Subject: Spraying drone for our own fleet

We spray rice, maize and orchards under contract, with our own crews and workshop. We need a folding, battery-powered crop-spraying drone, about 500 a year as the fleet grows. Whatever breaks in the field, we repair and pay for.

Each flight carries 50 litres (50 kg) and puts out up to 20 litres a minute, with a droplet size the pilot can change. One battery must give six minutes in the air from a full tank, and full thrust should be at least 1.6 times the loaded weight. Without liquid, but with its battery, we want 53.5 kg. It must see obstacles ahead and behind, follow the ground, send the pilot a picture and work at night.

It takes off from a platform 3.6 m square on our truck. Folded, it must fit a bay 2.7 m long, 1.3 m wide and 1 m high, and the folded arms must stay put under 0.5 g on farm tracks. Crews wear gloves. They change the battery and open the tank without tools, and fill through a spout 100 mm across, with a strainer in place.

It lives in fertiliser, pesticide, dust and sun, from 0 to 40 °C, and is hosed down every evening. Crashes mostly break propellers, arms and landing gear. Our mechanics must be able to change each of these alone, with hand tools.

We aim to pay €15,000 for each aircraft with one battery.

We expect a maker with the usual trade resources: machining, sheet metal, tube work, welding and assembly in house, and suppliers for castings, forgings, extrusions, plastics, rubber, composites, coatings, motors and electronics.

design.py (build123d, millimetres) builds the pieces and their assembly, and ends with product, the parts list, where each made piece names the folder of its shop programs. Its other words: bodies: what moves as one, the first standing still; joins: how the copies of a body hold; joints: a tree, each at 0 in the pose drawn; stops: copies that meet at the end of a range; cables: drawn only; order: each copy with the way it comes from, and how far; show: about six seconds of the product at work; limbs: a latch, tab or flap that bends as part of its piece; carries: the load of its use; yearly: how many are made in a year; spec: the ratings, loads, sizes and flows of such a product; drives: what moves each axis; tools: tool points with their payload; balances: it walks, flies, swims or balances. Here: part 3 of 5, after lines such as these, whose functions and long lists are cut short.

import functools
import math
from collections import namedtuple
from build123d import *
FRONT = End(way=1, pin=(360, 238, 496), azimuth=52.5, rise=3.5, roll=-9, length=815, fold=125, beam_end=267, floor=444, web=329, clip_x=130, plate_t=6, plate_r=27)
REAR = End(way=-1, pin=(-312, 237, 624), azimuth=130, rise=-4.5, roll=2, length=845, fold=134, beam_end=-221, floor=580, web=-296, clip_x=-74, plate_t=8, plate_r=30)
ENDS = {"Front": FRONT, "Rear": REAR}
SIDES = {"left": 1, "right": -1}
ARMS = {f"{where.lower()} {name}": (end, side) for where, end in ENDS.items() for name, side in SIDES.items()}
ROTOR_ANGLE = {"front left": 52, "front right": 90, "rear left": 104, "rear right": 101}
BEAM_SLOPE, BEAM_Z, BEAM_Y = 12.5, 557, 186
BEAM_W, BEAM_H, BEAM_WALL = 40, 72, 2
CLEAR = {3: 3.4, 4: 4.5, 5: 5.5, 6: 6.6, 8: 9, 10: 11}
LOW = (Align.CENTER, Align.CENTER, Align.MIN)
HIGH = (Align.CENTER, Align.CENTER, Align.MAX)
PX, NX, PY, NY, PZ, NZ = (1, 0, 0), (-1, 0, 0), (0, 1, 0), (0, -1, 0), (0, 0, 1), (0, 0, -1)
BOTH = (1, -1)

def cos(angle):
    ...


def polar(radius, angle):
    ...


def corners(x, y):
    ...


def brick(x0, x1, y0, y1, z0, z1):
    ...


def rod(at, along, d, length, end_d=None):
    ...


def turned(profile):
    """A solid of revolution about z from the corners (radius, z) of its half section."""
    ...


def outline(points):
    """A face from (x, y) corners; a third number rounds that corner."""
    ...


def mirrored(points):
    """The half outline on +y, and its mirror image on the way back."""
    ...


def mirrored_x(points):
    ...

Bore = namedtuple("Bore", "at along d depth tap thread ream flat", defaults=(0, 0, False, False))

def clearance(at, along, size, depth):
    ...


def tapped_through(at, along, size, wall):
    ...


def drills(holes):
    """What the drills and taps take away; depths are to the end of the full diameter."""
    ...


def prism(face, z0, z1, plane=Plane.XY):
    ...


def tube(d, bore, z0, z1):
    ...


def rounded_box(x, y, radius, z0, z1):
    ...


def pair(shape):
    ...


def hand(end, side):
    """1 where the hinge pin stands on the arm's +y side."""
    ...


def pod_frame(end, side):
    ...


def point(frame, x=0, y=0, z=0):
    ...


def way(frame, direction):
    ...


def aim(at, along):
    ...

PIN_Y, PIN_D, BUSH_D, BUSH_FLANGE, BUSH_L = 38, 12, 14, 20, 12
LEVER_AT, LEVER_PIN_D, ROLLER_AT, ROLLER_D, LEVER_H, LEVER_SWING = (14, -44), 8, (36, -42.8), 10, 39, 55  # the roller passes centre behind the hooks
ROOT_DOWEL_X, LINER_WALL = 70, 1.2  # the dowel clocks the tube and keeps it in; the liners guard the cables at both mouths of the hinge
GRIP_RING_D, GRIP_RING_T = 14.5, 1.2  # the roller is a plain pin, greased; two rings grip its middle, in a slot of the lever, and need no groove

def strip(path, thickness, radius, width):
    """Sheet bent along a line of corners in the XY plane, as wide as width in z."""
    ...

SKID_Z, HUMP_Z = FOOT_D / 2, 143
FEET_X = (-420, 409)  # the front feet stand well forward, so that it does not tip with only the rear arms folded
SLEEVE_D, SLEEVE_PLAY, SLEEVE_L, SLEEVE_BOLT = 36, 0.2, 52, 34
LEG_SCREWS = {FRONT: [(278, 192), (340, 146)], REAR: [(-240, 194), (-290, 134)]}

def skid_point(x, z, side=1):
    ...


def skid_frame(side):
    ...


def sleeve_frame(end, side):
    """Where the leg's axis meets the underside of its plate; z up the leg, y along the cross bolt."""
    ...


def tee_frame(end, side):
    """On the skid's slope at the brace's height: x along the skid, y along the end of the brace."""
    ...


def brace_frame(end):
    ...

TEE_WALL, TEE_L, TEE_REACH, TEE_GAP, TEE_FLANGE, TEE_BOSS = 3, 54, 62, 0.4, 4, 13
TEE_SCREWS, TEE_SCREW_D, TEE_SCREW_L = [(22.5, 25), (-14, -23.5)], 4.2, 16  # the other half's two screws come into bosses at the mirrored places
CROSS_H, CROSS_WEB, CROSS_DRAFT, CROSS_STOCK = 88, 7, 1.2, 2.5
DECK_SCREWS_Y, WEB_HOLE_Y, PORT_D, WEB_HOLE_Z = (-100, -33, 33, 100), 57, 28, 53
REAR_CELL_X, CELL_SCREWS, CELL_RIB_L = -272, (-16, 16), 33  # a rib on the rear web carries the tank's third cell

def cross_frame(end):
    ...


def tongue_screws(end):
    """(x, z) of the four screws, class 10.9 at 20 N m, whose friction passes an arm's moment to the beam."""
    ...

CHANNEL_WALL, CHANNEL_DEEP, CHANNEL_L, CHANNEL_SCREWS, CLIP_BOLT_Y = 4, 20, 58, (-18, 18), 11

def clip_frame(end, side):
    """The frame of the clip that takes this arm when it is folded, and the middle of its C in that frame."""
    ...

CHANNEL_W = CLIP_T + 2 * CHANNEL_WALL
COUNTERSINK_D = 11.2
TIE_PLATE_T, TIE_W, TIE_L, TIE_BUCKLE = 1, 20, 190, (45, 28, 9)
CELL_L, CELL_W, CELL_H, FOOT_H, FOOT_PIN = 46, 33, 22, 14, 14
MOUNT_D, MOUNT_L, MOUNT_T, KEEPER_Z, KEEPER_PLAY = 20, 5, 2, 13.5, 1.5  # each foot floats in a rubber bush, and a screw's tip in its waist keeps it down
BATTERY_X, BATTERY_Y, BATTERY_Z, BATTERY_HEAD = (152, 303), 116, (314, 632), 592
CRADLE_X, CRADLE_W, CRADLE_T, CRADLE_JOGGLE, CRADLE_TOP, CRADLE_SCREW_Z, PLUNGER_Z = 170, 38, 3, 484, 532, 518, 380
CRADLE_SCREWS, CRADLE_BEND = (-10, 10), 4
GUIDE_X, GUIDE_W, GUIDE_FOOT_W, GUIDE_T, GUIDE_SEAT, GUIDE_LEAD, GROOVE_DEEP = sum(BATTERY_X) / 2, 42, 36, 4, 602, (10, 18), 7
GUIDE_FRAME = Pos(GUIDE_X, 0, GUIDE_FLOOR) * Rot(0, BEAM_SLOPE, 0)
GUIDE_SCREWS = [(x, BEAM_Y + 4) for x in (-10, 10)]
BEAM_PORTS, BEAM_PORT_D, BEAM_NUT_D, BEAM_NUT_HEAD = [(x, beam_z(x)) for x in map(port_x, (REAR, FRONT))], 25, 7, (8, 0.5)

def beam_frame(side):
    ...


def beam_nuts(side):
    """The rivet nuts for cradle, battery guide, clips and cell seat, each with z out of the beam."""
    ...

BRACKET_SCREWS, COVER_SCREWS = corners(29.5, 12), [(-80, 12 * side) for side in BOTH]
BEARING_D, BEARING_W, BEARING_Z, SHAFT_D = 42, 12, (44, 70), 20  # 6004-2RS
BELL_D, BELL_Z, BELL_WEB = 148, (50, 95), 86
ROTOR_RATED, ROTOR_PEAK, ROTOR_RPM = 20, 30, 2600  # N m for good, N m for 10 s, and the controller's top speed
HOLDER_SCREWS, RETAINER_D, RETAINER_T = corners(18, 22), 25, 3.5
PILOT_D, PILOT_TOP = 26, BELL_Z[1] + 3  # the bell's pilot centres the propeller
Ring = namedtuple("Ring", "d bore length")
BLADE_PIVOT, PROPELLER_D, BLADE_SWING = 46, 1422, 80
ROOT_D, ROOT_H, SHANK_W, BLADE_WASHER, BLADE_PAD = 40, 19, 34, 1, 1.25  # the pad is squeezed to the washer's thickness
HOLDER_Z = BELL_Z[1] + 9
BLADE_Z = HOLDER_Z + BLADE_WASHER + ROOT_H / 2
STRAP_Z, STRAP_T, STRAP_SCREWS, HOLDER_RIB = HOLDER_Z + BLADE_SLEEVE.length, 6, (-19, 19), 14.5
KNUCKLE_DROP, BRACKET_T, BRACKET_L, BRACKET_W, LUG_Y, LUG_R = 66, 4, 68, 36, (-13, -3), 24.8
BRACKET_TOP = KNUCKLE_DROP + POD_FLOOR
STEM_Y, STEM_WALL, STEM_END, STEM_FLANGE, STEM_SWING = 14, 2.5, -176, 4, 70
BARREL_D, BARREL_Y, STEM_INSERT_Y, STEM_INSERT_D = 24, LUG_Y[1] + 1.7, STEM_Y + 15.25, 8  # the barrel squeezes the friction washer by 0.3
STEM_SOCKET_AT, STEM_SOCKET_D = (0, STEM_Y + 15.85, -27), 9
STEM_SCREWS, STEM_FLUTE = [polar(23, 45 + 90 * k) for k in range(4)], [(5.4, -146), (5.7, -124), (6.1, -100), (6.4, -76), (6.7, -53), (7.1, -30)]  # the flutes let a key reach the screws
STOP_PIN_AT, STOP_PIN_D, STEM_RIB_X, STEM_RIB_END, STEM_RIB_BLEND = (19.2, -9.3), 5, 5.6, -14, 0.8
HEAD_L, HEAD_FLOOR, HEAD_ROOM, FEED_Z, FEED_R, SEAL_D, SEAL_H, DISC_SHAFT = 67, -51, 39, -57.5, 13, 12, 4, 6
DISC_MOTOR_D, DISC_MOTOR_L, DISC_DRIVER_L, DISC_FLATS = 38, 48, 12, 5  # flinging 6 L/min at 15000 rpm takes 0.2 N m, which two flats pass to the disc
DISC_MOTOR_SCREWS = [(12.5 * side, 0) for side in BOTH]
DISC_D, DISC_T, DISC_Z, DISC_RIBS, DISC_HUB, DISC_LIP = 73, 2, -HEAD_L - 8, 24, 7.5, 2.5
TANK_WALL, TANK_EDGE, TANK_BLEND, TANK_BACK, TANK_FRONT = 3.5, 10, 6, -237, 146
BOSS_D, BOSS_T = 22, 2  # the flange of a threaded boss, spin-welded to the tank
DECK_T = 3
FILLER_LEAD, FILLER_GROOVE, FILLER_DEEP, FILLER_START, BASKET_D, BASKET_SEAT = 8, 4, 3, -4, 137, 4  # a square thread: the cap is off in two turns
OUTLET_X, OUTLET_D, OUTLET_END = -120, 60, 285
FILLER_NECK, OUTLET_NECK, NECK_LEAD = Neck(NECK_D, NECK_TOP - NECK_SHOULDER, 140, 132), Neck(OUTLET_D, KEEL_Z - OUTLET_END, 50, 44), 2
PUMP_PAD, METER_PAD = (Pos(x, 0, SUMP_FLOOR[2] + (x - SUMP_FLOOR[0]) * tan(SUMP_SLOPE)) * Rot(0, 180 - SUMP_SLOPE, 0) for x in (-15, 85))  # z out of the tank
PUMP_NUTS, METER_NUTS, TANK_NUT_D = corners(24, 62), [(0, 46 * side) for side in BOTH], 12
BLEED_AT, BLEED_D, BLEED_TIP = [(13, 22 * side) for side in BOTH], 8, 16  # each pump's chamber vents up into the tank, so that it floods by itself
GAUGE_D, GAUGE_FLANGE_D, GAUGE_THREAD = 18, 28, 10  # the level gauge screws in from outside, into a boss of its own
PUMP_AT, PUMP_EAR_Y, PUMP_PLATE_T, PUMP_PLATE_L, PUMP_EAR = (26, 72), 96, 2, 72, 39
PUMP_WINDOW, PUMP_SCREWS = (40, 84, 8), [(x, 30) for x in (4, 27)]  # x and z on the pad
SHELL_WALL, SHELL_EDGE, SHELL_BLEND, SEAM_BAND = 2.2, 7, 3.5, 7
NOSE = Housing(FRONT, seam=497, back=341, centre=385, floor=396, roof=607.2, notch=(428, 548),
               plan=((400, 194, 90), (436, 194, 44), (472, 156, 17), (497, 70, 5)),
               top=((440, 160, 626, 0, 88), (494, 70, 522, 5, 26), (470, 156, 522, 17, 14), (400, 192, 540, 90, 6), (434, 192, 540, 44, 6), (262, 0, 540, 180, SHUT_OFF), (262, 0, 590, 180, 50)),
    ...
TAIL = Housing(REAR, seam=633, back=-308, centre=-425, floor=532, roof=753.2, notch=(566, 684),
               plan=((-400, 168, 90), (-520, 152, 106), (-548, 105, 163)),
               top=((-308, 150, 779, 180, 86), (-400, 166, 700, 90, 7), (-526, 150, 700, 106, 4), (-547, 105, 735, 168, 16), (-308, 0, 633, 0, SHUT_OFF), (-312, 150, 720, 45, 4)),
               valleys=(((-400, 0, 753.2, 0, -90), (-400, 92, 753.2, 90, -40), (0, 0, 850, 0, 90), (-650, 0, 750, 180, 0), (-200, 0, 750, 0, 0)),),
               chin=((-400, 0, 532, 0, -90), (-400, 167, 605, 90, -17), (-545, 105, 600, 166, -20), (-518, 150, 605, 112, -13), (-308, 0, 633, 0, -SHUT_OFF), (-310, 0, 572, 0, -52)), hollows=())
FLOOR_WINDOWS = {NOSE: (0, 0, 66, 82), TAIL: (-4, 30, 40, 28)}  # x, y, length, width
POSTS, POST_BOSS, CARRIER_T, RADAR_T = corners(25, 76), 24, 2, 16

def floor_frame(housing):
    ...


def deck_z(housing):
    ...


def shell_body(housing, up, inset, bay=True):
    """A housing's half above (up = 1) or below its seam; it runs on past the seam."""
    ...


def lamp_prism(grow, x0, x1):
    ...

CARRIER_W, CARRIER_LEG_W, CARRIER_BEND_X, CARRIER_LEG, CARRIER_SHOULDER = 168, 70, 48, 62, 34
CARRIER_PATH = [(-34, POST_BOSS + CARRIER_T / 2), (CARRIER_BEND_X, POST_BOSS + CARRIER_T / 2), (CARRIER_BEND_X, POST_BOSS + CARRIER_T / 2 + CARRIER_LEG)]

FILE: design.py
LEG_FRAME = Pos(CARRIER_BEND_X, 0, POST_BOSS + CARRIER_T / 2) * Rot(0, 90, 0) * Rot(0, 0, 90) * Pos(0, 0, CARRIER_T / 2)  # y up the leg, z outward
FLOOR_UNIT_SCREWS, RADAR_SCREWS, CAMERA_SCREWS = corners(12, 38), [(24 * side, 20) for side in BOTH], [(24 * side, 46) for side in BOTH]
SPRAY_BOARD, SPRAY_POSTS, BOARD_T, BOARD_LIFT = (58, 124), corners(24, 57), 1.6, 12
CARRIER_HOLES = [*(clearance((x, y, POST_BOSS), PZ, 4, CARRIER_T) for x, y in POSTS), *(clearance((x, y, POST_BOSS), PZ, 3, CARRIER_T) for x, y in FLOOR_UNIT_SCREWS),
                 *(Bore((x, y, POST_BOSS), PZ, 4.2, CARRIER_T + 1) for x, y in SPRAY_POSTS), Bore((0, 0, POST_BOSS), PZ, 14, CARRIER_T + 1),
                 *(clearance(point(LEG_FRAME, x, y), way(LEG_FRAME, NZ), 3, CARRIER_T) for x, y in RADAR_SCREWS + CAMERA_SCREWS),
                 *(Bore(point(LEG_FRAME, 0, y), way(LEG_FRAME, NZ), 12, CARRIER_T + 1) for y in (26, 46))]


def make_carrier():
    with BuildPart() as part:
        add(Plane.XZ * strip(CARRIER_PATH, CARRIER_T, CARRIER_T, CARRIER_W))
        add(pair(brick(CARRIER_SHOULDER, 70, CARRIER_LEG_W / 2, 100, 0, 100)), mode=Mode.SUBTRACT)
        add(drills(CARRIER_HOLES), mode=Mode.SUBTRACT)
    return part.part


# the decks lie on the crossmembers
BATTERY_SOCKET_X, SOCKET_SCREWS, INSULATOR_X = (309, 337), [(316, 58 * side) for side in BOTH], 444
GROMMET_HOLE, CLINCH_HOLE = 8, 6.4
POWER_BOARD, POWER_X, POWER_POSTS = (112, 136), 406, corners(43, 63)
MODULES = {"Flight controller": (-350, 0, (56, 76, 22)), "Radio": (-425, 0, (60, 96, 20)), "Satellite receiver": (-486, 0, (40, 70, 16))}
DECK_NUTS = {NOSE: [*SOCKET_SCREWS, (INSULATOR_X, 0)], TAIL: [(REAR_CELL_X + x, 0) for x in CELL_SCREWS]}
DECK_PORTS = {NOSE: [], TAIL: [(-350, 92 * side) for side in BOTH]}
DECK_PLAN = {NOSE: [(308, 110, 6), (440, 110, 20), (468, 84, 20)], TAIL: [(-248, 30, 6), (-284, 34, 6), (-286, 112, 6), (-470, 112, 20), (-514, 56, 12)]}


# two struts from the foot of the rear web prop the tail's deck, so that the flight controller does not ring with the rotors
STRUT_Y, STRUT_W, STRUT_T, STRUT_X = DECK_SCREWS_Y[-1], 16, 3, -452
STRUT_PATH = [(x, z - STRUT_T / 2) for x, z in ((REAR.web + 8, REAR.floor), (REAR.web - 12, REAR.floor), (STRUT_X + 12, deck_z(TAIL)), (STRUT_X - 9, deck_z(TAIL)))]
STRUT_HOLES = [clearance((REAR.web, 0, REAR.floor), NZ, 5, STRUT_T), Bore((STRUT_X, 0, deck_z(TAIL)), NZ, CLINCH_HOLE, STRUT_T + 1)]


def make_strut():
    with BuildPart() as part:
        add(Plane.XZ * strip(STRUT_PATH, STRUT_T, STRUT_T, STRUT_W))
        add(drills(STRUT_HOLES), mode=Mode.SUBTRACT)
    return part.part


def module_screws(name):
    x, y, (_, width, _) = MODULES[name]
    return [(x, y + side * (width / 2 + 6)) for side in BOTH]


def deck_cuts(housing):
    """(x, y, diameter) of the holes that the laser cuts."""
    holes = [*((housing.end.web, y, CLEAR[5]) for y in DECK_SCREWS_Y), *((*point(floor_frame(housing), x, y)[:2], CLEAR[4]) for x, y in POSTS), *((x, y, PORT_D) for x, y in DECK_PORTS[housing]),
             *((x, y, CLINCH_HOLE) for x, y in DECK_NUTS[housing])]
    if housing is NOSE:
        holes += [*((POWER_X + x, y, 4.2) for x, y in POWER_POSTS), *((x, y, GROMMET_HOLE) for x, y in FEED_PADS)]
        holes += [(364, 0, 40), (410, 0, 36), *((x, side * y, d) for x, y, d in ((385, 48, 28), (385, 90, 26), (436, 88, 24)) for side in BOTH)]  # they save weight
    else:
        holes += [(x, side * y, d) for x, y, d in ((-350, 0, 44), (-425, 23, 40), (-486, 0, 30), (-384, 58, 24), (-470, 66, 30), (-425, 86, 28), (-386, 96, 20), (STRUT_X, STRUT_Y, CLEAR[5])) for side in BOTH]
    return holes


def deck_holes(housing):
    return [tapped_through((x, y, DECK_T), NZ, 3, DECK_T) for name in MODULES for x, y in module_screws(name) if housing is TAIL]


def deck_face(housing):
    with BuildSketch() as face:
        add(outline(mirrored(DECK_PLAN[housing])))
        for x, y, d in deck_cuts(housing):
            with Locations((x, y)):
                Circle(d / 2, mode=Mode.SUBTRACT)
    return face.sketch


def make_deck(housing):
    with BuildPart() as part:
        extrude(deck_face(housing), DECK_T)
        for cutter in drills(deck_holes(housing)):
            add(cutter, mode=Mode.SUBTRACT)
    return part.part


BUSBAR_L, BUSBAR_W, BUSBAR_T, BUSBAR_SPAN, BUSBAR_LUGS, BUSBAR_TIER, INSULATOR_H = 95, 24, 5, 77, (18, 32), 61, 16
BOX_X, BOX_Y, BOX_Z, BOX_WALL, BOX_DRAFT, BOX_NECK_D = (338, 457), 32.5, (deck_z(NOSE) + DECK_T, 591), 2, 0.5, 39
INSULATOR_SEAT = Ring(12, 6.4, 1.6)  # a steel washer in the box's floor: the insulator is tightened on metal, and squeezes the soft floor round it by 0.4
TAB_SCREW, TAB_T = 8, 8  # each bar laps its tab over its whole width, under an M8 screw at 12 N m
TAB_ENDS = {"plus": 9, "minus": 6.5}  # past the screw; the upper tab lets the lower bar by
CONICAL = {5: Ring(11, 5.3, 1.2), 8: Ring(18, 8.4, 2)}  # DIN 6796 washers keep every current joint tight as the copper beds in; they are drawn pressed flat
BUSBAR_Z = BOX_Z[0] + INSULATOR_SEAT.length + INSULATOR_H
BUSBARS = {"plus": (INSULATOR_X - BUSBAR_SPAN, BUSBAR_Z), "minus": (INSULATOR_X - 2 * BUSBAR_SPAN + BUSBAR_TIER, BUSBAR_Z + BUSBAR_T + INSULATOR_H)}  # x of the socket's screw, z
BOX_NECK_Z, FEED_LUGS, FEED_Y = BUSBAR_Z + 6.5, {"plus": 46, "minus": BUSBAR_SPAN}, 48
POWER_D, FEED_D = 6.5, 4  # 10 and 2.5 mm2
Lug = namedtuple("Lug", "t length d")
POWER_LUG, FEED_LUG = Lug(1.2, 28, 8), Lug(0.8, 20, 5)
FEED_PADS = [(x + FEED_LUGS[pole], side * FEED_Y) for pole, (x, _) in BUSBARS.items() for side in BOTH]  # where the power board's supply is soldered in, twice for each pole
BUSBAR_HOLES = [tapped_through((x, 0, BUSBAR_T), NZ, 5, BUSBAR_T) for x in (*BUSBAR_LUGS, FEED_LUGS["plus"], BUSBAR_TIER)]


def busbar_face():
    with BuildSketch() as face:
        with Locations((BUSBAR_SPAN / 2, 0)):
            RectangleRounded(BUSBAR_L, BUSBAR_W, 3)
        Circle(CLEAR[TAB_SCREW] / 2, mode=Mode.SUBTRACT)
        with Locations((BUSBAR_SPAN, 0)):
            Circle(CLEAR[5] / 2, mode=Mode.SUBTRACT)
    return face.sketch


def make_busbar():
    with BuildPart() as part:
        extrude(busbar_face(), BUSBAR_T)
        add(drills(BUSBAR_HOLES), mode=Mode.SUBTRACT)
    return part.part


def lead_start(pole, along, side, lug):
    """The end of a lug's barrel; the right lug lies on the left one."""
    x, z = BUSBARS[pole]
    return x + along, side * lug.length, z + BUSBAR_T + lug.d / 2 + (lug.t if side < 0 else 0)


def box_body(inset, z0, z1):
    """The busbar box, which narrows toward its floor."""
    x0, x1 = BOX_X
    with BuildPart() as body:
        with BuildSketch(Plane.XY.offset(z1)):
            with Locations(((x0 + x1) / 2, 0)):
                RectangleRounded(x1 - x0 - 2 * inset, 2 * (BOX_Y - inset), 6 - inset)
        extrude(amount=z0 - z1, taper=BOX_DRAFT)
    return body.part


def box_ports():
    """Its soft wall grips each lead and the socket's neck."""
    leads = [(lead_start(pole, along, side, lug), side, d) for pole in BUSBARS for side in BOTH
             for along, lug, d in (*((x, POWER_LUG, POWER_D) for x in BUSBAR_LUGS), (FEED_LUGS[pole], FEED_LUG, FEED_D))]
    sides = {side: [rod((x, side * (BOX_Y - 2 * BOX_WALL), z), (0, side, 0), d - 0.2, 40) for (x, _, z), its, d in leads if its == side] for side in BOTH}
    return {"+Y": sides[1], "-Y": sides[-1], "-X": [rod((BOX_X[0] + 2 * BOX_WALL, 0, BOX_NECK_Z), NX, BOX_NECK_D - 1, 40)]}


def box_floor_hole():
    return rod((INSULATOR_X, 0, BOX_Z[0]), PZ, INSULATOR_SEAT.d + 0.1, BOX_WALL)


def make_busbar_box():
    """Shuts spray and wash water out from the live bars, since the housing is only a fairing."""
    with BuildPart() as part:
        add(box_body(0, *BOX_Z))
        add(box_body(BOX_WALL, BOX_Z[0] + BOX_WALL, BOX_Z[1]), mode=Mode.SUBTRACT)
        add([box_floor_hole(), *(port for ports in box_ports().values() for port in ports)], mode=Mode.SUBTRACT)
    return part.part


def make_busbar_lid():
    """Its rim is pressed into the box."""
    (x0, x1), top = BOX_X, BOX_Z[1]
    with BuildPart() as part:
        add(box_body(BOX_WALL - 0.2, top - 3, top))
        add(box_body(2 * BOX_WALL - 0.4, top - 3, top), mode=Mode.SUBTRACT)
        add(Pos((x0 + x1) / 2, 0, 0) * rounded_box(x1 - x0, 2 * BOX_Y, 6, top, top + BOX_WALL))
    return part.part


def make_board(size, posts, wires=()):
    with BuildPart() as part:
        Box(*size, BOARD_T, align=LOW)
        with Locations(*posts):
            Hole(1.6)
        add([rod((x - POWER_X, -y, 0), PZ, 3, BOARD_T) for x, y in wires], mode=Mode.SUBTRACT)
    return part.part


# ---------------------------------------------------------------- Standard parts
CAP_HEAD = {3: (5.5, 2.5), 4: (7, 3), 5: (8.5, 4), 6: (10, 5), 8: (13, 6)}  # head, key
BUTTON_HEAD = {3: (5.7, 1.65, 2), 4: (7.6, 2.2, 2.5), 5: (9.5, 2.75, 3), 6: (10.5, 3.3, 4), 8: (14, 4.4, 5)}
LOCK_NUT = {5: (8, 4.7, 6.2), 10: (16, 8.4, 11.4)}


def hexagon(flats, z0, z1):
    return prism(outline([polar(flats / 2 / cos(30), 60 * k) for k in range(6)]), z0, z1)


def make_screw(standard, d, length):
    shank = [(0, -length), (d / 2 - 0.12 * d, -length), (d / 2, 0.12 * d - length)]
    if standard == "ISO4762":
        (head, key), top = CAP_HEAD[d], d
        profile = [(d / 2, 0), (head / 2, 0), (head / 2, 0.9 * d), (0.45 * head, d)]
    elif standard == "ISO7380":
        head, top, key = BUTTON_HEAD[d]
        profile = [(d / 2, 0), (head / 2, 0), (head / 2, 0.15 * top), (0.42 * head, 0.6 * top), (0.62 * key, top)]
    else:
        top, key, profile = 0, 3, [(d / 2, d / 2 - COUNTERSINK_D / 2), (COUNTERSINK_D / 2 - 0.6, -0.6), (COUNTERSINK_D / 2 - 0.6, 0)]
    with BuildPart() as part:
        add(turned([*shank, *profile, (0, top)]))
        add(hexagon(key, top - 0.4 * d, top + 1), mode=Mode.SUBTRACT)
    return part.part


def make_tapping_screw(d, length):
    with BuildPart() as part:
        add(turned([(0, -length), (d / 4, -length), (d / 2, 2 - length), (d / 2, 0), (4, 0), (4, 3.5, 1.6), (0, 3.5)]))
        add(hexagon(3, 1.4, 4), mode=Mode.SUBTRACT)
    return part.part


def make_set_screw(d, length):
    with BuildPart() as part:
        add(turned([(0, -length), (0.38 * d, -length), (d / 2, 0.12 * d - length), (d / 2, 0), (0, 0)]))
        add(hexagon(d / 2, -3, 1), mode=Mode.SUBTRACT)
    return part.part


def make_lock_nut(d):
    flats, metal, top = LOCK_NUT[d]
    with BuildPart() as part:
        add(hexagon(flats, 0, metal))
        add(rod((0, 0, metal), PZ, 0.94 * flats, top - metal, 0.8 * flats))
        add(rod((0, 0, 0), PZ, d, top), mode=Mode.SUBTRACT)
    return part.part


def make_eye_nut():
    with BuildPart() as part:
        Cylinder(5.5, 11, align=LOW)
        with Locations(Pos(0, 0, 16.5) * Rot(90, 0, 0)):
            Torus(6, 2)
        Cylinder(2.5, 10, align=LOW, mode=Mode.SUBTRACT)
    return part.part


def make_dowel(d, length):
    with BuildPart() as part:
        add(turned([(0, 0), (0.4 * d, 0), (d / 2, 0.1 * d), (d / 2, length - 0.1 * d), (0.4 * d, length), (0, length)]))
    return part.part


def make_grip_ring():
    """Pliers hold it open while the roller goes through; its eyes are not drawn"""
    with BuildPart() as part:
        add(tube(GRIP_RING_D, ROLLER_D - 0.04, 0, GRIP_RING_T))
        add(brick(-0.5, 0.5, 0, -GRIP_RING_D, 0, GRIP_RING_T), mode=Mode.SUBTRACT)
    return part.part


def make_liner(hole, length):
    """A rubber sleeve with rounded mouths."""
    inner, outer = hole / 2 - LINER_WALL, hole / 2 + 0.1
    with BuildPart() as part:
        add(turned([(inner, 0, 1), (outer, 0), (outer, length), (inner, length, 1)]))
    return part.part


def make_sleeve_part(d, bore, z0, z1):
    """Washers, inserts, seals and bearing rings."""
    with BuildPart() as part:
        add(tube(d, bore, z0, z1))
    return part.part


def make_puck(d, length):
    with BuildPart() as part:
        Cylinder(d / 2, length, align=LOW)
    return part.part


def make_bush():
    with BuildPart() as part:
        add(turned([(PIN_D / 2 + 0.02, 1 - BUSH_L), (BUSH_D / 2, 1 - BUSH_L), (BUSH_D / 2, 0), (BUSH_FLANGE / 2, 0), (BUSH_FLANGE / 2, 1), (PIN_D / 2 + 0.02, 1)]))
    return part.part


def make_post(d, flats, length, stud):
    """Hexagon spacer or insulator: a stud below z = 0, a tapped hole on top."""
    with BuildPart() as part:
        add(hexagon(flats, 0, length))
        Cylinder(d / 2, stud, align=HIGH)
        add(rod((0, 0, length), NZ, d, 10), mode=Mode.SUBTRACT)
    return part.part


def make_tank_nut():
    with BuildPart() as part:
        add(turned([(0, -14), (TANK_NUT_D / 2, -14), (TANK_NUT_D / 2, 0), (BOSS_D / 2, 0), (BOSS_D / 2, BOSS_T), (3, BOSS_T), (3, -11), (0, -11)]))
    return part.part


def make_bleed_barb():
    with BuildPart() as part:
        add(turned([(1.5, -TANK_WALL), (BLEED_D / 2, -TANK_WALL), (BLEED_D / 2, 0), (9, 0), (9, BOSS_T - 0.2), (2.5, BOSS_T - 0.2), (2.5, BLEED_TIP), (1.5, BLEED_TIP)]))
    return part.part


KNOB_STUD = 45


def make_knob():
    with BuildPart() as part:
        add(turned([(0, -KNOB_STUD), (3, -KNOB_STUD), (3, 0), (10, 0), (10, 13), (9, 14), (0, 14)]))
        with PolarLocations(10.6, 10):
            add(rod((0, 0, 4), PZ, 3, 12), mode=Mode.SUBTRACT)
    return part.part


def make_lug(lug):
    with BuildPart() as part:
        add(prism(outline([(-5.5, -5.5, 4), (5.5, -5.5, 4), (lug.d / 2, lug.length / 2 + 2), (-lug.d / 2, lug.length / 2 + 2)]), 0, lug.t))
        add(rod((0, lug.length / 2, lug.d / 2 + 0.05), PY, lug.d, lug.length / 2))
        add(rod((0, 0, 0), PZ, 5.3, 2), mode=Mode.SUBTRACT)
    return part.part


# ---------------------------------------------------------------- Bought units
def make_battery():
    (x0, x1), (z0, z1), y = BATTERY_X, BATTERY_Z, BATTERY_Y
    with BuildPart() as part:
        add(prism(outline([(x0, -y, 5), (x1, -y, 5), (x1, y, 5), (x0, y, 5)]), z0, z1))
        add(pair(prism(outline([(y - 5, z0 - 1), (y + 1, z0 - 1), (y + 1, z0 + 5)]), x0 - 1, x1 + 1, Plane.YZ)), mode=Mode.SUBTRACT)
        add(brick(x1 - 1, BATTERY_SOCKET_X[1] - 1, -50, 50, BATTERY_HEAD, z1))
        with Locations(*[(0, 17 * k, 0) for k in range(-6, 7)]):
            add(brick(x1 - 4, x1 + 0.1, -2.5, 2.5, z0 + 12, BATTERY_HEAD - 10), mode=Mode.SUBTRACT)
        add(pair(brick(x0 + 44, x1 - 14, y - 3, y + 1, z0 + 16, BATTERY_HEAD - 20)), mode=Mode.SUBTRACT)
        with Locations(*[(x1 - 30, 78 * k, 0) for k in (-1, 0, 1)]):
            add(brick(-16, 16, -16, 16, z0 - 5, z0 + 1))
        add(brick(x0 + 30, x1 - 30, -70, 70, z1 - 54, z1 + 1), mode=Mode.SUBTRACT)  # room for a gloved hand under the bar
        add(rod(((x0 + x1) / 2, -75, z1 - 8), PY, 22, 150))
        add([rod((x1 - 15, 60, z1 - 1), PZ, 16, 2.5), *(rod((x1 - 15, 14 * k - 70, z1 - 1), PZ, 5, 1.5) for k in range(4))])
        add([brick(312.8, 333.2, side * 8 - 0.2 * side, side * 12.2, BATTERY_HEAD - 1, BATTERY_HEAD + 22) for side in BOTH], mode=Mode.SUBTRACT)
        add([rod((323, side * 36, BATTERY_HEAD - 1), PZ, 10.3, 30) for side in BOTH], mode=Mode.SUBTRACT)
        add(rod((CRADLE_X, y + 1, PLUNGER_Z), NY, 6.5, 9), mode=Mode.SUBTRACT)
        add(prism(outline([(y - 8.5, z0 - 1), (y + 1, z0 - 1), (y + 1, z0 + 50)]), CRADLE_X - 7, CRADLE_X + 7, Plane.YZ), mode=Mode.SUBTRACT)  # this ramp pushes the plunger back
        groove = mirrored_x([(GUIDE_W / 2 + 10, z0 - 1), (GUIDE_W / 2 + 0.2, z0 + 30), (GUIDE_W / 2 + 0.2, GUIDE_SEAT)])
        add(pair(Pos(GUIDE_X, 0, 0) * prism(outline(groove), y - GROOVE_DEEP, y + 1, Plane.XZ)), mode=Mode.SUBTRACT)
    return part.part


def make_collared(d, shank, collar, height, bore):
    """Clinch nuts, rivet nuts and grommets: the collar stands on the sheet, the shank goes into its hole."""
    with BuildPart() as part:
        add(turned([(bore / 2, -shank), (d / 2, -shank), (d / 2, 0), (collar / 2, 0), (collar / 2, height), (bore / 2, height)]))
    return part.part


def make_battery_socket():
    """Two floating blades, two pins that carry the data contacts, and a sealed neck with a tab for each busbar. The battery stands 2 clear of it."""
    (x0, x1), z0, top = BATTERY_SOCKET_X, deck_z(NOSE) + DECK_T, BATTERY_HEAD - 2
    with BuildPart() as part:
        add(brick(x0, x1, -48, 48, z0, top))
        add(brick(x0, x0 + 14, -65, 65, z0, z0 + 7))
        add([brick(313, 333, side * 8, side * 12, top, BATTERY_HEAD + 20) for side in BOTH])
        add([Pos(323, side * 36, top) * turned([(0, 0), (5, 0), (5, 24), (3, 29), (0, 29)]) for side in BOTH])
        add(rod((x1, 0, BOX_NECK_Z), PX, BOX_NECK_D, 4.5))
        for pole, (x, z) in BUSBARS.items():
            add(brick(x1, x + TAB_ENDS[pole], -BUSBAR_W / 2, BUSBAR_W / 2, z - TAB_T, z))
            add(rod((x, 0, z), NZ, TAB_SCREW, TAB_T), mode=Mode.SUBTRACT)
        add([brick(x0 + 13, x1, side * 28, side * 42, z0, z0 + 4) for side in BOTH], mode=Mode.SUBTRACT)
        add(drills([clearance((x, y, z0 + 7), NZ, 5, 7) for x, y in SOCKET_SCREWS]), mode=Mode.SUBTRACT)
    return part.part


def make_plunger_body():
    with BuildPart() as part:
        add(hexagon(12, 0, 14))
        Cylinder(4.05, CRADLE_T, align=HIGH)
        Cylinder(2.55, 40, mode=Mode.SUBTRACT)
    return part.part


def make_plunger_pin():
    with BuildPart() as part:
        add(turned([(0, -10), (2, -10), (2.5, -9), (2.5, 14), (6, 14), (6, 22), (10, 25), (10, 30), (0, 30)]))
    return part.part


def make_cell():
    with BuildPart() as part:
        add(rounded_box(CELL_L, CELL_W, 3, 0, CELL_H))
        add([rod((0, 0, CELL_H), NZ, MOUNT_D, MOUNT_L), rod((0, 0, CELL_H), NZ, FOOT_PIN + 2 * KEEPER_PLAY, 17)], mode=Mode.SUBTRACT)
        for x in CELL_SCREWS:
            add([rod((x, 0, 0), PZ, CLEAR[5], CELL_H), rod((x, 0, 12), PZ, 9.2, CELL_H)], mode=Mode.SUBTRACT)
        add(rod((0, 0, KEEPER_Z), PY, 5, 20), mode=Mode.SUBTRACT)
    return part.part


def make_basket():
    """Its mesh is not drawn"""
    r, wall = FILLER_NECK.bore / 2 - 1, 1.2
    with BuildPart() as part:
        add(turned([(0, -80), (r - 10, -80), (r, 0), (BASKET_D / 2, 0), (BASKET_D / 2, 2), (r - wall, 2), (r - 10 - wall, wall - 80), (0, wall - 80)]))
        with PolarLocations(0, 8):
            add(brick(40, 70, -17, 17, -74, -12), mode=Mode.SUBTRACT)
    return part.part


OUTLET_BARB_Z, OUTLET_TAIL, OUTLET_BODY, STRAINER_D = -15, 44, 25, 34


def make_outlet_cap():
    """Origin at the end of the tank's neck. It turns freely until the union nut is tight, so that its tail can be aimed at the pump."""
    with BuildPart() as part:
        add(turned([(0, -OUTLET_BODY), (22, -OUTLET_BODY), (22, -3), (28, -3), (28, 0), (0, 0)]))
        add(rod((0, 0, OUTLET_BARB_Z), PX, 14, OUTLET_TAIL))
        add([rod((0, 0, 0), NZ, STRAINER_D, OUTLET_BODY), rod((0, 0, OUTLET_BARB_Z - 5.5), PZ, STRAINER_D + 6, 11), rod((0, 0, OUTLET_BARB_Z), PX, 10, OUTLET_TAIL)], mode=Mode.SUBTRACT)
    return part.part


def make_outlet_nut():
    with BuildPart() as part:
        add(turned([(22.3, -6), (32, -6), (35, -3), (35, 17), (OUTLET_D / 2, 17), (OUTLET_D / 2, -3), (22.3, -3)]))
        with PolarLocations(0, 8):
            add(brick(33, 38, -3, 3, -2, 15))
    return part.part


def make_strainer():
    """It unscrews downward by hand, and a sleeve inside it, which is not drawn, then shuts the outlet"""
    r = STRAINER_D / 2
    with BuildPart() as part:
        add(turned([(0, -OUTLET_BODY - 3), (20, -OUTLET_BODY - 3), (20, -OUTLET_BODY), (r, -OUTLET_BODY), (r, 42), (0, 42)]))
        add(brick(-18, 18, -2, 2, -OUTLET_BODY - 10, -OUTLET_BODY - 2))
        add([rod((0, 0, 2 - OUTLET_BODY), PZ, STRAINER_D - 3, 38 + OUTLET_BODY), rod((0, 0, OUTLET_BARB_Z), PX, 12, r)], mode=Mode.SUBTRACT)
        with PolarLocations(0, 12):
            add(brick(14, 18, -2, 2, 4, 38), mode=Mode.SUBTRACT)
    return part.part


def make_gauge_boss():
    with BuildPart() as part:
        add(turned([(6, BOSS_T - GAUGE_THREAD), (GAUGE_D / 2, BOSS_T - GAUGE_THREAD), (GAUGE_D / 2, 0), (GAUGE_FLANGE_D / 2, 0), (GAUGE_FLANGE_D / 2, BOSS_T), (6, BOSS_T)]))
    return part.part


GAUGE_CAP_D, GAUGE_LEAD_Z = 16, 10.5


def make_gauge():
    """A hexagon for a 19 mm spanner, with its own seal under it."""
    with BuildPart() as part:
        add(turned([(0, -GAUGE_THREAD), (5, -GAUGE_THREAD), (6, 1 - GAUGE_THREAD), (6, 0), (GAUGE_CAP_D / 2, 0), (GAUGE_CAP_D / 2, GAUGE_LEAD_Z + 3), (0, GAUGE_LEAD_Z + 3)]))
        add(hexagon(19, 0, 8))
    return part.part


def make_plug():
    """The breather: a head with its own seal, on an M12 stud."""
    with BuildPart() as part:
        add(turned([(0, -13), (5, -13), (6, -12), (6, 0), (14, 0), (14, 5), (11, 8), (0, 8)]))
    return part.part


PUMP_FRAME = Pos(point(PUMP_PAD, PUMP_AT[0], 0, PUMP_AT[1]))
PUMP_PROFILE = [(0, 0), (26, 0), (26, 8), (35, 10), (35, 36), (27, 40), (27, 62), (33, 66), (33, 96), (30, 98), (30, 130), (27, 134), (0, 134)]
PUMP_INLET_Z, PUMP_OUTLET, IMPELLER_Y, PUMP_LEAD_Y, PUMP_NIPPLE = OUTLET_END + OUTLET_BARB_Z - PUMP_FRAME.position.Z, (22, -20), 22, 114, 29


def make_pump():
    """Two brushless impeller pumps head to head on one inlet; origin between them."""
    tab = PUMP_FRAME.inverse() * PUMP_PAD
    with BuildPart() as part:
        add(pair(Rot(-90, 0, 0) * turned(PUMP_PROFILE)))
        add(pair(tab * brick(-4, 35, PUMP_EAR_Y - 10, PUMP_EAR_Y, 22, 52)))
        add([rod((0, 0, PUMP_INLET_Z), NX, 14, 44), rod((-3, 0, PUMP_INLET_Z - 8), PZ, 20, 22)])
        add([tab * rod((x, y, PUMP_NIPPLE), PZ, 5, 14) for x, y in BLEED_AT])
        add(pair(rod((0, *PUMP_OUTLET), PX, 11, 46)))
        add(pair(rod((0, PUMP_LEAD_Y, 0), (1, 0, 1), 9, 36)))
        add([head for x, z in (polar(21, 30 + 120 * k) for k in range(3)) for head in pair(rod((x, PUMP_PROFILE[-1][1], z), PY, 6, 2))])
        add([*pair(rod((0, PUMP_PROFILE[-1][1], 14), PY, 22, 3)), *pair(rod((0, PUMP_PROFILE[-1][1], 17), PY, 5, 30))])
        add([*pair(rod((0, IMPELLER_Y - 8, 0), PY, 54, 16)), *(tab * rod((x, y, PUMP_NIPPLE), PZ, 1.5, 24) for x, y in BLEED_AT)], mode=Mode.SUBTRACT)
        add([rod((0, -15, 0), PY, 20, 30), rod((-44, 0, PUMP_INLET_Z), PX, 10, 44), rod((-6, 0, PUMP_INLET_Z), PZ, 10, -PUMP_INLET_Z)], mode=Mode.SUBTRACT)
        add([*pair(rod((0, *PUMP_OUTLET), PX, 8, 46)), *pair(rod((0, IMPELLER_Y, 0), PY, 8.1, 60))], mode=Mode.SUBTRACT)
        add([tab * rod((x, side * PUMP_EAR_Y, z), (0, -side, 0), 5, 10) for x, z in PUMP_SCREWS for side in BOTH], mode=Mode.SUBTRACT)
    return part.part


def make_impeller():
    with BuildPart() as part:
        add([rod((0, 0, 4), PZ, 46, 3), rod((0, 0, -4), PZ, 8, 63.9)])
        with PolarLocations(15, 6):
            add(Rot(0, 0, 30) * brick(-7, 7, -1, 1, -6, 5))
    return part.part


METER_INLET, METER_OUTLETS, METER_H = (15, 22), (-20, -10), 34


def make_flow_meter():
    with BuildPart() as part:
        add(rounded_box(54, 72, 5, BOSS_T, METER_H))
        add(rounded_box(18, 110, 8, BOSS_T, 6))
        for side in BOTH:
            inlet = (METER_INLET[0], side * METER_INLET[1])
            add([rod((*inlet, 20), PZ, 11, 26), *(rod((x, side * 30, 24), (0, side, 0), 7, 18) for x in METER_OUTLETS)])
            add([rod((*inlet, 20), PZ, 8, 26), rod((inlet[0] + 4, inlet[1], 24), NX, 8, 42), *(rod((x, inlet[1], 24), (0, side, 0), 5, 26) for x in METER_OUTLETS)], mode=Mode.SUBTRACT)
        add(drills([clearance((x, y, 6), NZ, 6, 5) for x, y in METER_NUTS]), mode=Mode.SUBTRACT)
    return part.part


def make_disc_motor():
    with BuildPart() as part:
        add(tube(DISC_MOTOR_D, DISC_SHAFT + 0.1, HEAD_FLOOR, HEAD_FLOOR + DISC_MOTOR_L))
        add(rod((0, 0, HEAD_FLOOR + DISC_MOTOR_L), PZ, 32, DISC_DRIVER_L))
        add([rod((x, y, HEAD_FLOOR), PZ, 3, 6) for x, y in DISC_MOTOR_SCREWS], mode=Mode.SUBTRACT)
    return part.part


def make_disc_shaft():
    with BuildPart() as part:
        add(rod((0, 0, DISC_Z + 2.5), PZ, DISC_SHAFT, HEAD_FLOOR + DISC_MOTOR_L - 0.1 - DISC_Z - 2.5))
        add([*(brick(side * DISC_FLATS / 2, side * 4, -4, 4, DISC_Z, DISC_Z + DISC_HUB + 0.2) for side in BOTH), rod((0, 0, DISC_Z), PZ, 3, 10)], mode=Mode.SUBTRACT)
    return part.part


PLUG_AXIS, PLUG_L = 6, 15


def make_stem_socket():
    with BuildPart() as part:
        add(turned([(0, -8), (STEM_SOCKET_D / 2 - 0.03, -8), (STEM_SOCKET_D / 2 - 0.03, 0), (6, 0), (6, 1.5), (3, 1.5), (3, -4.5), (0, -4.5)]))
    return part.part


def make_lead_plug():
    """In the socket's frame; the lead leaves along -y."""
    with BuildPart() as part:
        add([rod((0, 0, -4), PZ, 6.04, 6), rod((0, 0, 1.5), PZ, 9, 8.5), rod((0, 0, PLUG_AXIS), NY, 7, PLUG_L)])
    return part.part


ELBOW_Y, ELBOW_H = 37, 32


def make_elbow():
    """Swivel elbow with an anti-drip valve, in the spray head's frame."""
    with BuildPart() as part:
        add([rod((0, 24.5, FEED_Z), NY, 8, 7), rod((0, 24.5, FEED_Z), PY, 10.6, 20), rod((0, ELBOW_Y, FEED_Z), PZ, 11, 14), rod((0, ELBOW_Y, FEED_Z), PZ, 7, ELBOW_H)])
        add([rod((0, ELBOW_Y + 2, FEED_Z), NY, 5, 25), rod((0, ELBOW_Y, FEED_Z), PZ, 5, ELBOW_H)], mode=Mode.SUBTRACT)
    return part.part

def make_leg_unit(y0, y1, screws, lens):
    """A radar or the camera, in the frame of the carrier's leg."""
    with BuildPart() as part:
        add(Pos(0, (y0 + y1) / 2, 0) * rounded_box(62, y1 - y0, 2, 0, RADAR_T))
        if lens:
            add(Pos(0, (y0 + y1) / 2, RADAR_T - 3) * tube(15, 9, 0, 4), mode=Mode.SUBTRACT)
        add([rod((x, y, 0), PZ, 3, 7) for x, y in screws], mode=Mode.SUBTRACT)
    return part.part


def make_floor_unit(housing):
    u, v, length, width = FLOOR_WINDOWS[housing]
    with BuildPart() as part:
        add(Pos(u, v, 0) * rounded_box(length - 1, width - 1, 2, 0.8, 4))
        add(rounded_box(length + 1 + 2 * abs(u), 90, 4, SHELL_WALL + 0.5, POST_BOSS))
        add([rod((x, y, POST_BOSS), NZ, 3, 7) for x, y in FLOOR_UNIT_SCREWS], mode=Mode.SUBTRACT)
    return part.part


LAMP_BACK = 396


def make_lamp(side):
    with BuildPart() as part:
        add(lamp_prism(-0.1, LAMP_BACK, 480))
        add(shell_body(NOSE, -1, 0.3), mode=Mode.INTERSECT)
        if side < 0:
            mirror(about=Plane.XZ, mode=Mode.REPLACE)
    return part.part


def make_antenna():
    with BuildPart() as part:
        add(turned([(0, -12), (6, -12), (6, 0), (19, 0), (19, 22), (17, 28), (12, 31), (0, 32)]))
    return part.part


def make_thin_nut():
    with BuildPart() as part:
        add(hexagon(18, 0, 6))
        Cylinder(6, 6, align=LOW, mode=Mode.SUBTRACT)
    return part.part


MODULE_SOCKETS = {"Flight controller": [(x, y) for x in (18, 6, -6, -18) for y in (26, 0, -26)], "Radio": [(18, -30), (18, 0)], "Satellite receiver": [(0, 22), (10, 0), (0, -22)]}


def make_module(name):
    """The housings are fairings, so each module has a sealed case; blind plugs shut its spare sockets, and are not drawn"""
    length, width, height = MODULES[name][2]
    with BuildPart() as part:
        add(rounded_box(length, width, 4, 0, height))
        add(rounded_box(12, width + 22, 5, 0, 3))
        with Locations(*[(x, y, height) for x, y in MODULE_SOCKETS[name]]):
            Box(7, 11, 8, mode=Mode.SUBTRACT)
        add(drills([clearance((0, side * (width / 2 + 6), 3), NZ, 3, 3) for side in BOTH]), mode=Mode.SUBTRACT)
    return part.part


# ---------------------------------------------------------------- Where every copy goes, and in what order
# Screws without a lock nut are set with medium-strength thread locker, which the joins leave out
PLACES, BODIES, JOINS, JOINTS, STOPS, DRIVES, LIMBS, ORDER = {}, {"frame": []}, [], [], [], [], [], []
CAP, BUTTON, SUNK = "Cap screw", "Button screw", "Countersunk screw"
HERE = Location()


def put(piece, at=HERE, body="frame"):
    PLACES.setdefault(piece, []).append(at)
    name = f"{piece}-{len(PLACES[piece])}"
    BODIES.setdefault(body, []).append(name)
    return name


def step(names, frame=HERE, along=None, travel=0):
    move = {"from": way(frame, along), "travel": travel} if along else {}
    return {"put": [names] if isinstance(names, str) else list(names), **move}


def group(name, steps, frame, along, travel):
    return [{"group": name, "steps": steps}, step("@" + name, frame, along, travel)]


def screws(kind, d, length, frame, seats, along, body="frame", travel=None):
    """Puts screws whose heads bear at seats and face along; gives their step."""
    return step([put(f"{kind} M{d}x{length}", frame * aim(at, along), body) for at in seats], frame, along, travel or length + 2)


def fasten(piece, at, host, join, steps, body="frame", travel=10):
    """Sets a rivet, nut or grommet into its hole along z. The ends that the tool upsets are not drawn"""
    copy = put(piece, at, body)
    JOINS.append([copy, host, join])
    steps.append(step(copy, at, PZ, travel))


def hinge(name, on, moves, frame, at, axis, **more):
    JOINTS.append({"name": name, "type": "hinge", "on": on, "moves": moves, "at": point(frame, *at), "axis": way(frame, axis), **more})


def fit_frame():
    members = {end: put(f"{where} crossmember", cross_frame(end)) for where, end in ENDS.items()}
    beams = [put(f"Side beam {name}", beam_frame(side)) for name, side in SIDES.items()]
    ORDER.extend([step(members[REAR]), step(beams, beam_frame(1), PX, 100), step(members[FRONT], beam_frame(1), PX, 100)])
    JOINS.extend([beam, member, "glue"] for beam in beams for member in members.values())
    inner = BEAM_Y - BEAM_W / 2
    for side, beam in zip(BOTH, beams):
        ORDER.append(screws(BUTTON, 8, 16, HERE, [(x, side * inner, z) for end in ENDS.values() for x, z in tongue_screws(end)], (0, -side, 0)))
        for at in beam_nuts(side):
            fasten("Beam nut", at * Pos(0, 0, -BEAM_NUT_HEAD[1]), beam, "crimp", ORDER)
        for x, z in BEAM_PORTS:
            fasten("Beam grommet", aim((x, side * inner, z), (0, -side, 0)), beam, "press", ORDER)
        for end, member in members.items():
            fasten("Web grommet", cross_frame(end) * aim((-end.way * CROSS_WEB / 2, side * WEB_HOLE_Y, WEB_HOLE_Z), (-end.way, 0, 0)), member, "press", ORDER)
    cradle = put("Battery cradle", Pos(CRADLE_X, 0, 0) * Plane.YZ.location)
    plunger = aim((CRADLE_X, BATTERY_Y + 0.5 + CRADLE_T, PLUNGER_Z), PY)
    plunger_body = put("Plunger body", plunger)
    JOINS.append([plunger_body, cradle, "press"])
    ORDER.extend([step(cradle, HERE, NZ, 90), step([plunger_body, put("Plunger pin", plunger, "plunger")], HERE, PY, 15)])
    JOINTS.append({"name": "battery latch", "type": "slide", "on": "frame", "moves": "plunger", "at": point(plunger), "axis": PY, "range": [0, 8]})
    for side in BOTH:
        ORDER.append(screws(BUTTON, 5, 10, HERE, [(CRADLE_X + x, side * (inner - CRADLE_T), CRADLE_SCREW_Z) for x in CRADLE_SCREWS], (0, -side, 0)))
    guides = [put(f"Battery guide {name}", GUIDE_FRAME) for name in SIDES]
    ORDER.extend([step(guides, GUIDE_FRAME, PZ, 10), screws(BUTTON, 5, 12, GUIDE_FRAME, [(x, side * y, GUIDE_T) for x, y in GUIDE_SCREWS for side in BOTH], PZ)])
    return guides[0]


def fit_clip(end, side):
    at = clip_frame(end, side)[0]
    clip = put("Lower clip" if end is FRONT else "Upper clip", at)
    ahead = 1 if way(at, PX)[0] > 0 else -1
    strap = put("Arm strap", at * Plane(origin=(ahead * CHANNEL_W / 2, CLIP_BOLT_Y, 0), x_dir=(0, 0, end.way), z_dir=(ahead, 0, 0)).location)  # it hangs down
    ORDER.extend([step(put("Clip channel", at), at, PY, 20), screws(SUNK, 5, 10, at, [(0, CHANNEL_WALL, z) for z in CHANNEL_SCREWS], PY), step(clip, at, PY, 25),
                  step(strap, at, (ahead, 0, 0), 10), screws(CAP, 5, 40, at, [(ahead * (CHANNEL_W / 2 + TIE_PLATE_T), CLIP_BOLT_Y, 0)], (ahead, 0, 0)),
                  step(put("Lock nut M5", at * aim((-ahead * CHANNEL_W / 2, CLIP_BOLT_Y, 0), (-ahead, 0, 0))), at, (-ahead, 0, 0), 10)])
    return clip


def fit_landing_gear():
    skids = {}
    for name, side in SIDES.items():
        skids[side] = skid = put("Skid", skid_frame(side).location)
        for where, end in ENDS.items():
            at = sleeve_frame(end, side)
            plate = put(f"{where} leg plate", Pos(at.position) * (HERE if side > 0 else Pos(0, 0, end.plate_t) * Rot(180, 0, 0)))
            sleeve = put(f"{where} leg sleeve {name}", at)
            JOINS.append([sleeve, plate, "weld"])  # TIG fillet all round
            skids[side, end] = group(f"{where.lower()} {name} leg socket", [step(plate), step(sleeve, HERE, NZ, 10)], at, PZ, SLEEVE_L)
            skids[side, end] += [screws(BUTTON, 5, 45, at, [(0, -side * SLEEVE_D / 2, -SLEEVE_BOLT)], (0, -side, 0)),
                                 step(put("Eye nut", at * aim((0, side * SLEEVE_D / 2, -SLEEVE_BOLT), (0, side, 0))), at, (0, side, 0), 12)]
        steps = [step(skid), *skids[side, FRONT], *skids[side, REAR]]
        for x in FEET_X:
            foot = put("Foot sleeve", Plane(origin=skid_point(x, SKID_Z, side), x_dir=PZ, z_dir=skid_frame(side).x_dir).location)
            JOINS.append([foot, skid, "glue"])
            steps.append(step(foot, HERE, NZ, 45))
        ORDER.extend(group(f"{name} skid", steps, HERE, NZ, 30))
        ORDER.append(screws(BUTTON, 8, 20, HERE, [(x, side * y, end.floor - end.plate_t) for end in ENDS.values() for x, y in LEG_SCREWS[end]], NZ))
    for where, end in ENDS.items():
        brace = put(f"{where} brace", brace_frame(end).location)
        ORDER.append(step(brace, brace_frame(end).location, PZ, 40))
        for side in BOTH:
            at = tee_frame(end, side)
            halves = [at * Rot(0, turn, 0) for turn in (0, 180)]
            for place in halves:
                half = put("T-clamp half", place)
                JOINS.extend([[half, skids[side], "clamp"], [half, brace, "clamp"]])
                ORDER.append(step(half, place, PZ, 25))
            ORDER.extend(step([put("Tapping screw", place * Pos(x, y, TEE_FLANGE)) for x, y in TEE_SCREWS], place, PZ, TEE_SCREW_L + 2) for place in halves)


def fit_motor(arm, pod):
    """Gives the steps that build the motor."""
    fixed, rotor, spin = f"{arm} arm", f"{arm} rotor", pod * Rot(0, 0, ROTOR_ANGLE[arm])
    base, stator = put("Motor base", pod, fixed), put("Stator", pod, fixed)
    bell, magnets, shaft = (put(piece, spin, rotor) for piece in ("Bell", "Magnet ring", "Motor shaft"))
    bearings = [[put("Bearing outer ring", pod * Pos(0, 0, z), fixed), put("Bearing inner ring", spin * Pos(0, 0, z), rotor)] for z in BEARING_Z]
    JOINS.extend([[stator, base, "glue"], [magnets, bell, "glue"], *([outer, base, "press"] for outer, _ in bearings)])
    bell_steps = [step(bell), step(magnets, pod, NZ, 40), step(shaft, pod, NZ, 15), step(put("Retainer", spin * Pos(0, 0, PILOT_TOP), rotor), pod, PZ, 5),
                  screws(BUTTON, 8, 16, spin, [(0, 0, PILOT_TOP + RETAINER_T)], PZ, rotor)]
    steps = [step(base), step(bearings[0], pod, NZ, 25), step(put("Bearing spacer", spin * Pos(0, 0, BEARING_Z[0] + BEARING_W), rotor), pod, PZ, 30),
             step(bearings[1], pod, PZ, 15), step(stator, pod, PZ, 40), *group(f"{arm} bell", bell_steps, pod, PZ, 45),
             step(put("Retainer", spin * Pos(0, 0, BEARING_Z[0] - RETAINER_T), rotor), pod, NZ, 15), screws(BUTTON, 8, 16, spin, [(0, 0, BEARING_Z[0] - RETAINER_T)], NZ, rotor)]
    hinge(rotor, fixed, rotor, pod, (0, 0, BELL_Z[0]), PZ)
    DRIVES.append({"joint": rotor, "by": [stator, magnets], "rated": ROTOR_RATED, "peak": ROTOR_PEAK, "speed": 6 * ROTOR_RPM})
    return steps


def fit_propeller(arm, pod, turn):
    rotor, spin = f"{arm} rotor", pod * Rot(0, 0, ROTOR_ANGLE[arm])
    holder, pivots = put("Blade holder", spin, rotor), [(side * BLADE_PIVOT, 0) for side in BOTH]
    ORDER.extend([step(holder, pod, PZ, 15), screws(CAP, 6, 16, spin, [(x, y, HOLDER_Z) for x, y in HOLDER_SCREWS], PZ, rotor, 35)])
    for k in (1, 2):
        at, name = spin * Rot(0, 0, 180 * (k - 1)) * Pos(BLADE_PIVOT, 0, 0), f"{arm} blade {k}"
        blade = put("Blade anticlockwise" if turn > 0 else "Blade clockwise", at * Pos(0, 0, BLADE_Z), name)
        washers = [put("Blade washer", at * Pos(0, 0, HOLDER_Z), rotor), put("Blade pad", at * Pos(0, 0, STRAP_Z - BLADE_PAD), rotor)]
        bush = put("Blade bush", at * Pos(0, 0, BLADE_Z - ROOT_H / 2), name)
        ORDER.extend([*(step(copy, pod, PZ, 25) for copy in (put("Blade sleeve", at * Pos(0, 0, HOLDER_Z), rotor), washers[0])),
                      step([blade, bush], pod, PZ, 25), step(washers[1], pod, PZ, 25)])
        hinge(name, rotor, name, at, (0, 0, BLADE_Z), PZ, range=[-BLADE_SWING, BLADE_SWING], holds_by=[washers[1], blade])
        STOPS.extend({"joint": name, "at": side * BLADE_SWING, "between": [blade, holder]} for side in BOTH)
    top = STRAP_Z + STRAP_T
    ORDER.extend([step(put("Blade strap", spin * Pos(0, 0, STRAP_Z), rotor), pod, PZ, 10), screws(BUTTON, 5, 16, spin, [(x, 0, top) for x in STRAP_SCREWS], PZ, rotor),
                  screws(CAP, 8, 35, spin, [(x, y, top) for x, y in pivots], PZ, rotor)])


def knuckle_frame(end, side, x):
    return pod_frame(end, side) * Pos(x, 0, -KNUCKLE_DROP) * Rot(0, 0, 90 - 90 * hand(end, side))


def stem_frame(end, side, x):
    return knuckle_frame(end, side, x) * Rot(0, hand(end, side) * end.rise, 0)


def fit_atomiser(arm, name, x, **after):
    end, side = ARMS[arm]
    sense, fixed, stem_body_name, disc_body = hand(end, side), f"{arm} arm", f"{name} stem", f"{name} disc"
    knuckle, hung = knuckle_frame(end, side, x), stem_frame(end, side, x)
    head = hung * Pos(0, STEM_Y, STEM_END)
    bracket = put("Atomiser bracket", knuckle, fixed)
    pin = put("Stem stop", knuckle * aim((-sense * STOP_PIN_AT[0], LUG_Y[0], STOP_PIN_AT[1]), PY), fixed)
    washer = put("Friction washer", knuckle * aim((0, LUG_Y[1], 0), PY), fixed)
    housing, motor, stem = put("Spray head", head, stem_body_name), put("Disc motor", head, stem_body_name), put("Stem", hung, stem_body_name)
    shaft, seal = put("Disc motor shaft", head, disc_body), put("Shaft seal", head * Pos(0, 0, -HEAD_L), stem_body_name)
    port = hung * Pos(STEM_SOCKET_AT) * Rot(-90, 0, 0)
    socket, plug = put("Stem socket", port, stem_body_name), put("Lead plug", port, stem_body_name)
    JOINS.extend([[pin, bracket, "press"], [seal, housing, "press"], [socket, stem, "glue"], [plug, socket, "press"]])
    steps = [step(housing), step([motor, shaft], head, PZ, 80), step([put("Sealing screw", head * aim((u, v, 4 - HEAD_L), NZ), stem_body_name) for u, v in DISC_MOTOR_SCREWS], head, NZ, 22),
             step(seal, head, NZ, 12), step(put("Feed elbow", head, stem_body_name), head, PY, 16), step(put("Atomiser disc", head * Pos(0, 0, DISC_Z), disc_body), head, NZ, 8),
             screws(BUTTON, 3, 8, head, [(0, 0, DISC_Z)], NZ, disc_body), step(stem, head, PZ, 10), screws(CAP, 3, 10, head, [(u, v, STEM_FLANGE) for u, v in STEM_SCREWS], PZ, stem_body_name)]
    fasten("Stem insert", hung * aim((0, STEM_INSERT_Y, 0), PY), stem, "press", steps, stem_body_name)
    steps.append(step(socket, port, PZ, 10))
    ORDER.extend([step(bracket, knuckle, NZ, 10), screws(BUTTON, 4, 12, knuckle, [(u, v, BRACKET_TOP - BRACKET_T) for u, v in BRACKET_SCREWS], NZ, fixed),
                  step(pin, knuckle, PY, 15), step(washer, knuckle, PY, 15), *group(f"{name} atomiser", steps, knuckle, PY, 25),
                  step(put("Clamp knob", knuckle * aim((0, LUG_Y[0], 0), NY), stem_body_name), knuckle, NY, KNOB_STUD + 5), step(plug, port, PZ, 8)])
    hinge(stem_body_name, fixed, stem_body_name, knuckle, (0, 0, 0), (0, -sense, 0), range=[0, STEM_SWING], holds_by=[washer, stem], **after)
    STOPS.extend({"joint": stem_body_name, "at": angle, "between": [stem, pin]} for angle in (0, STEM_SWING))
    hinge(disc_body, stem_body_name, disc_body, head, (0, 0, -HEAD_L), PZ)
    DRIVES.append({"joint": disc_body, "by": [motor, shaft], "rated": 0.22, "peak": 0.45, "speed": 90000})


def blades_folded(arm):
    """The rotor set square to its arm, and both blades swung outward."""
    return {f"{arm} rotor": 90 - ROTOR_ANGLE[arm], f"{arm} blade 1": -BLADE_SWING, f"{arm} blade 2": BLADE_SWING}
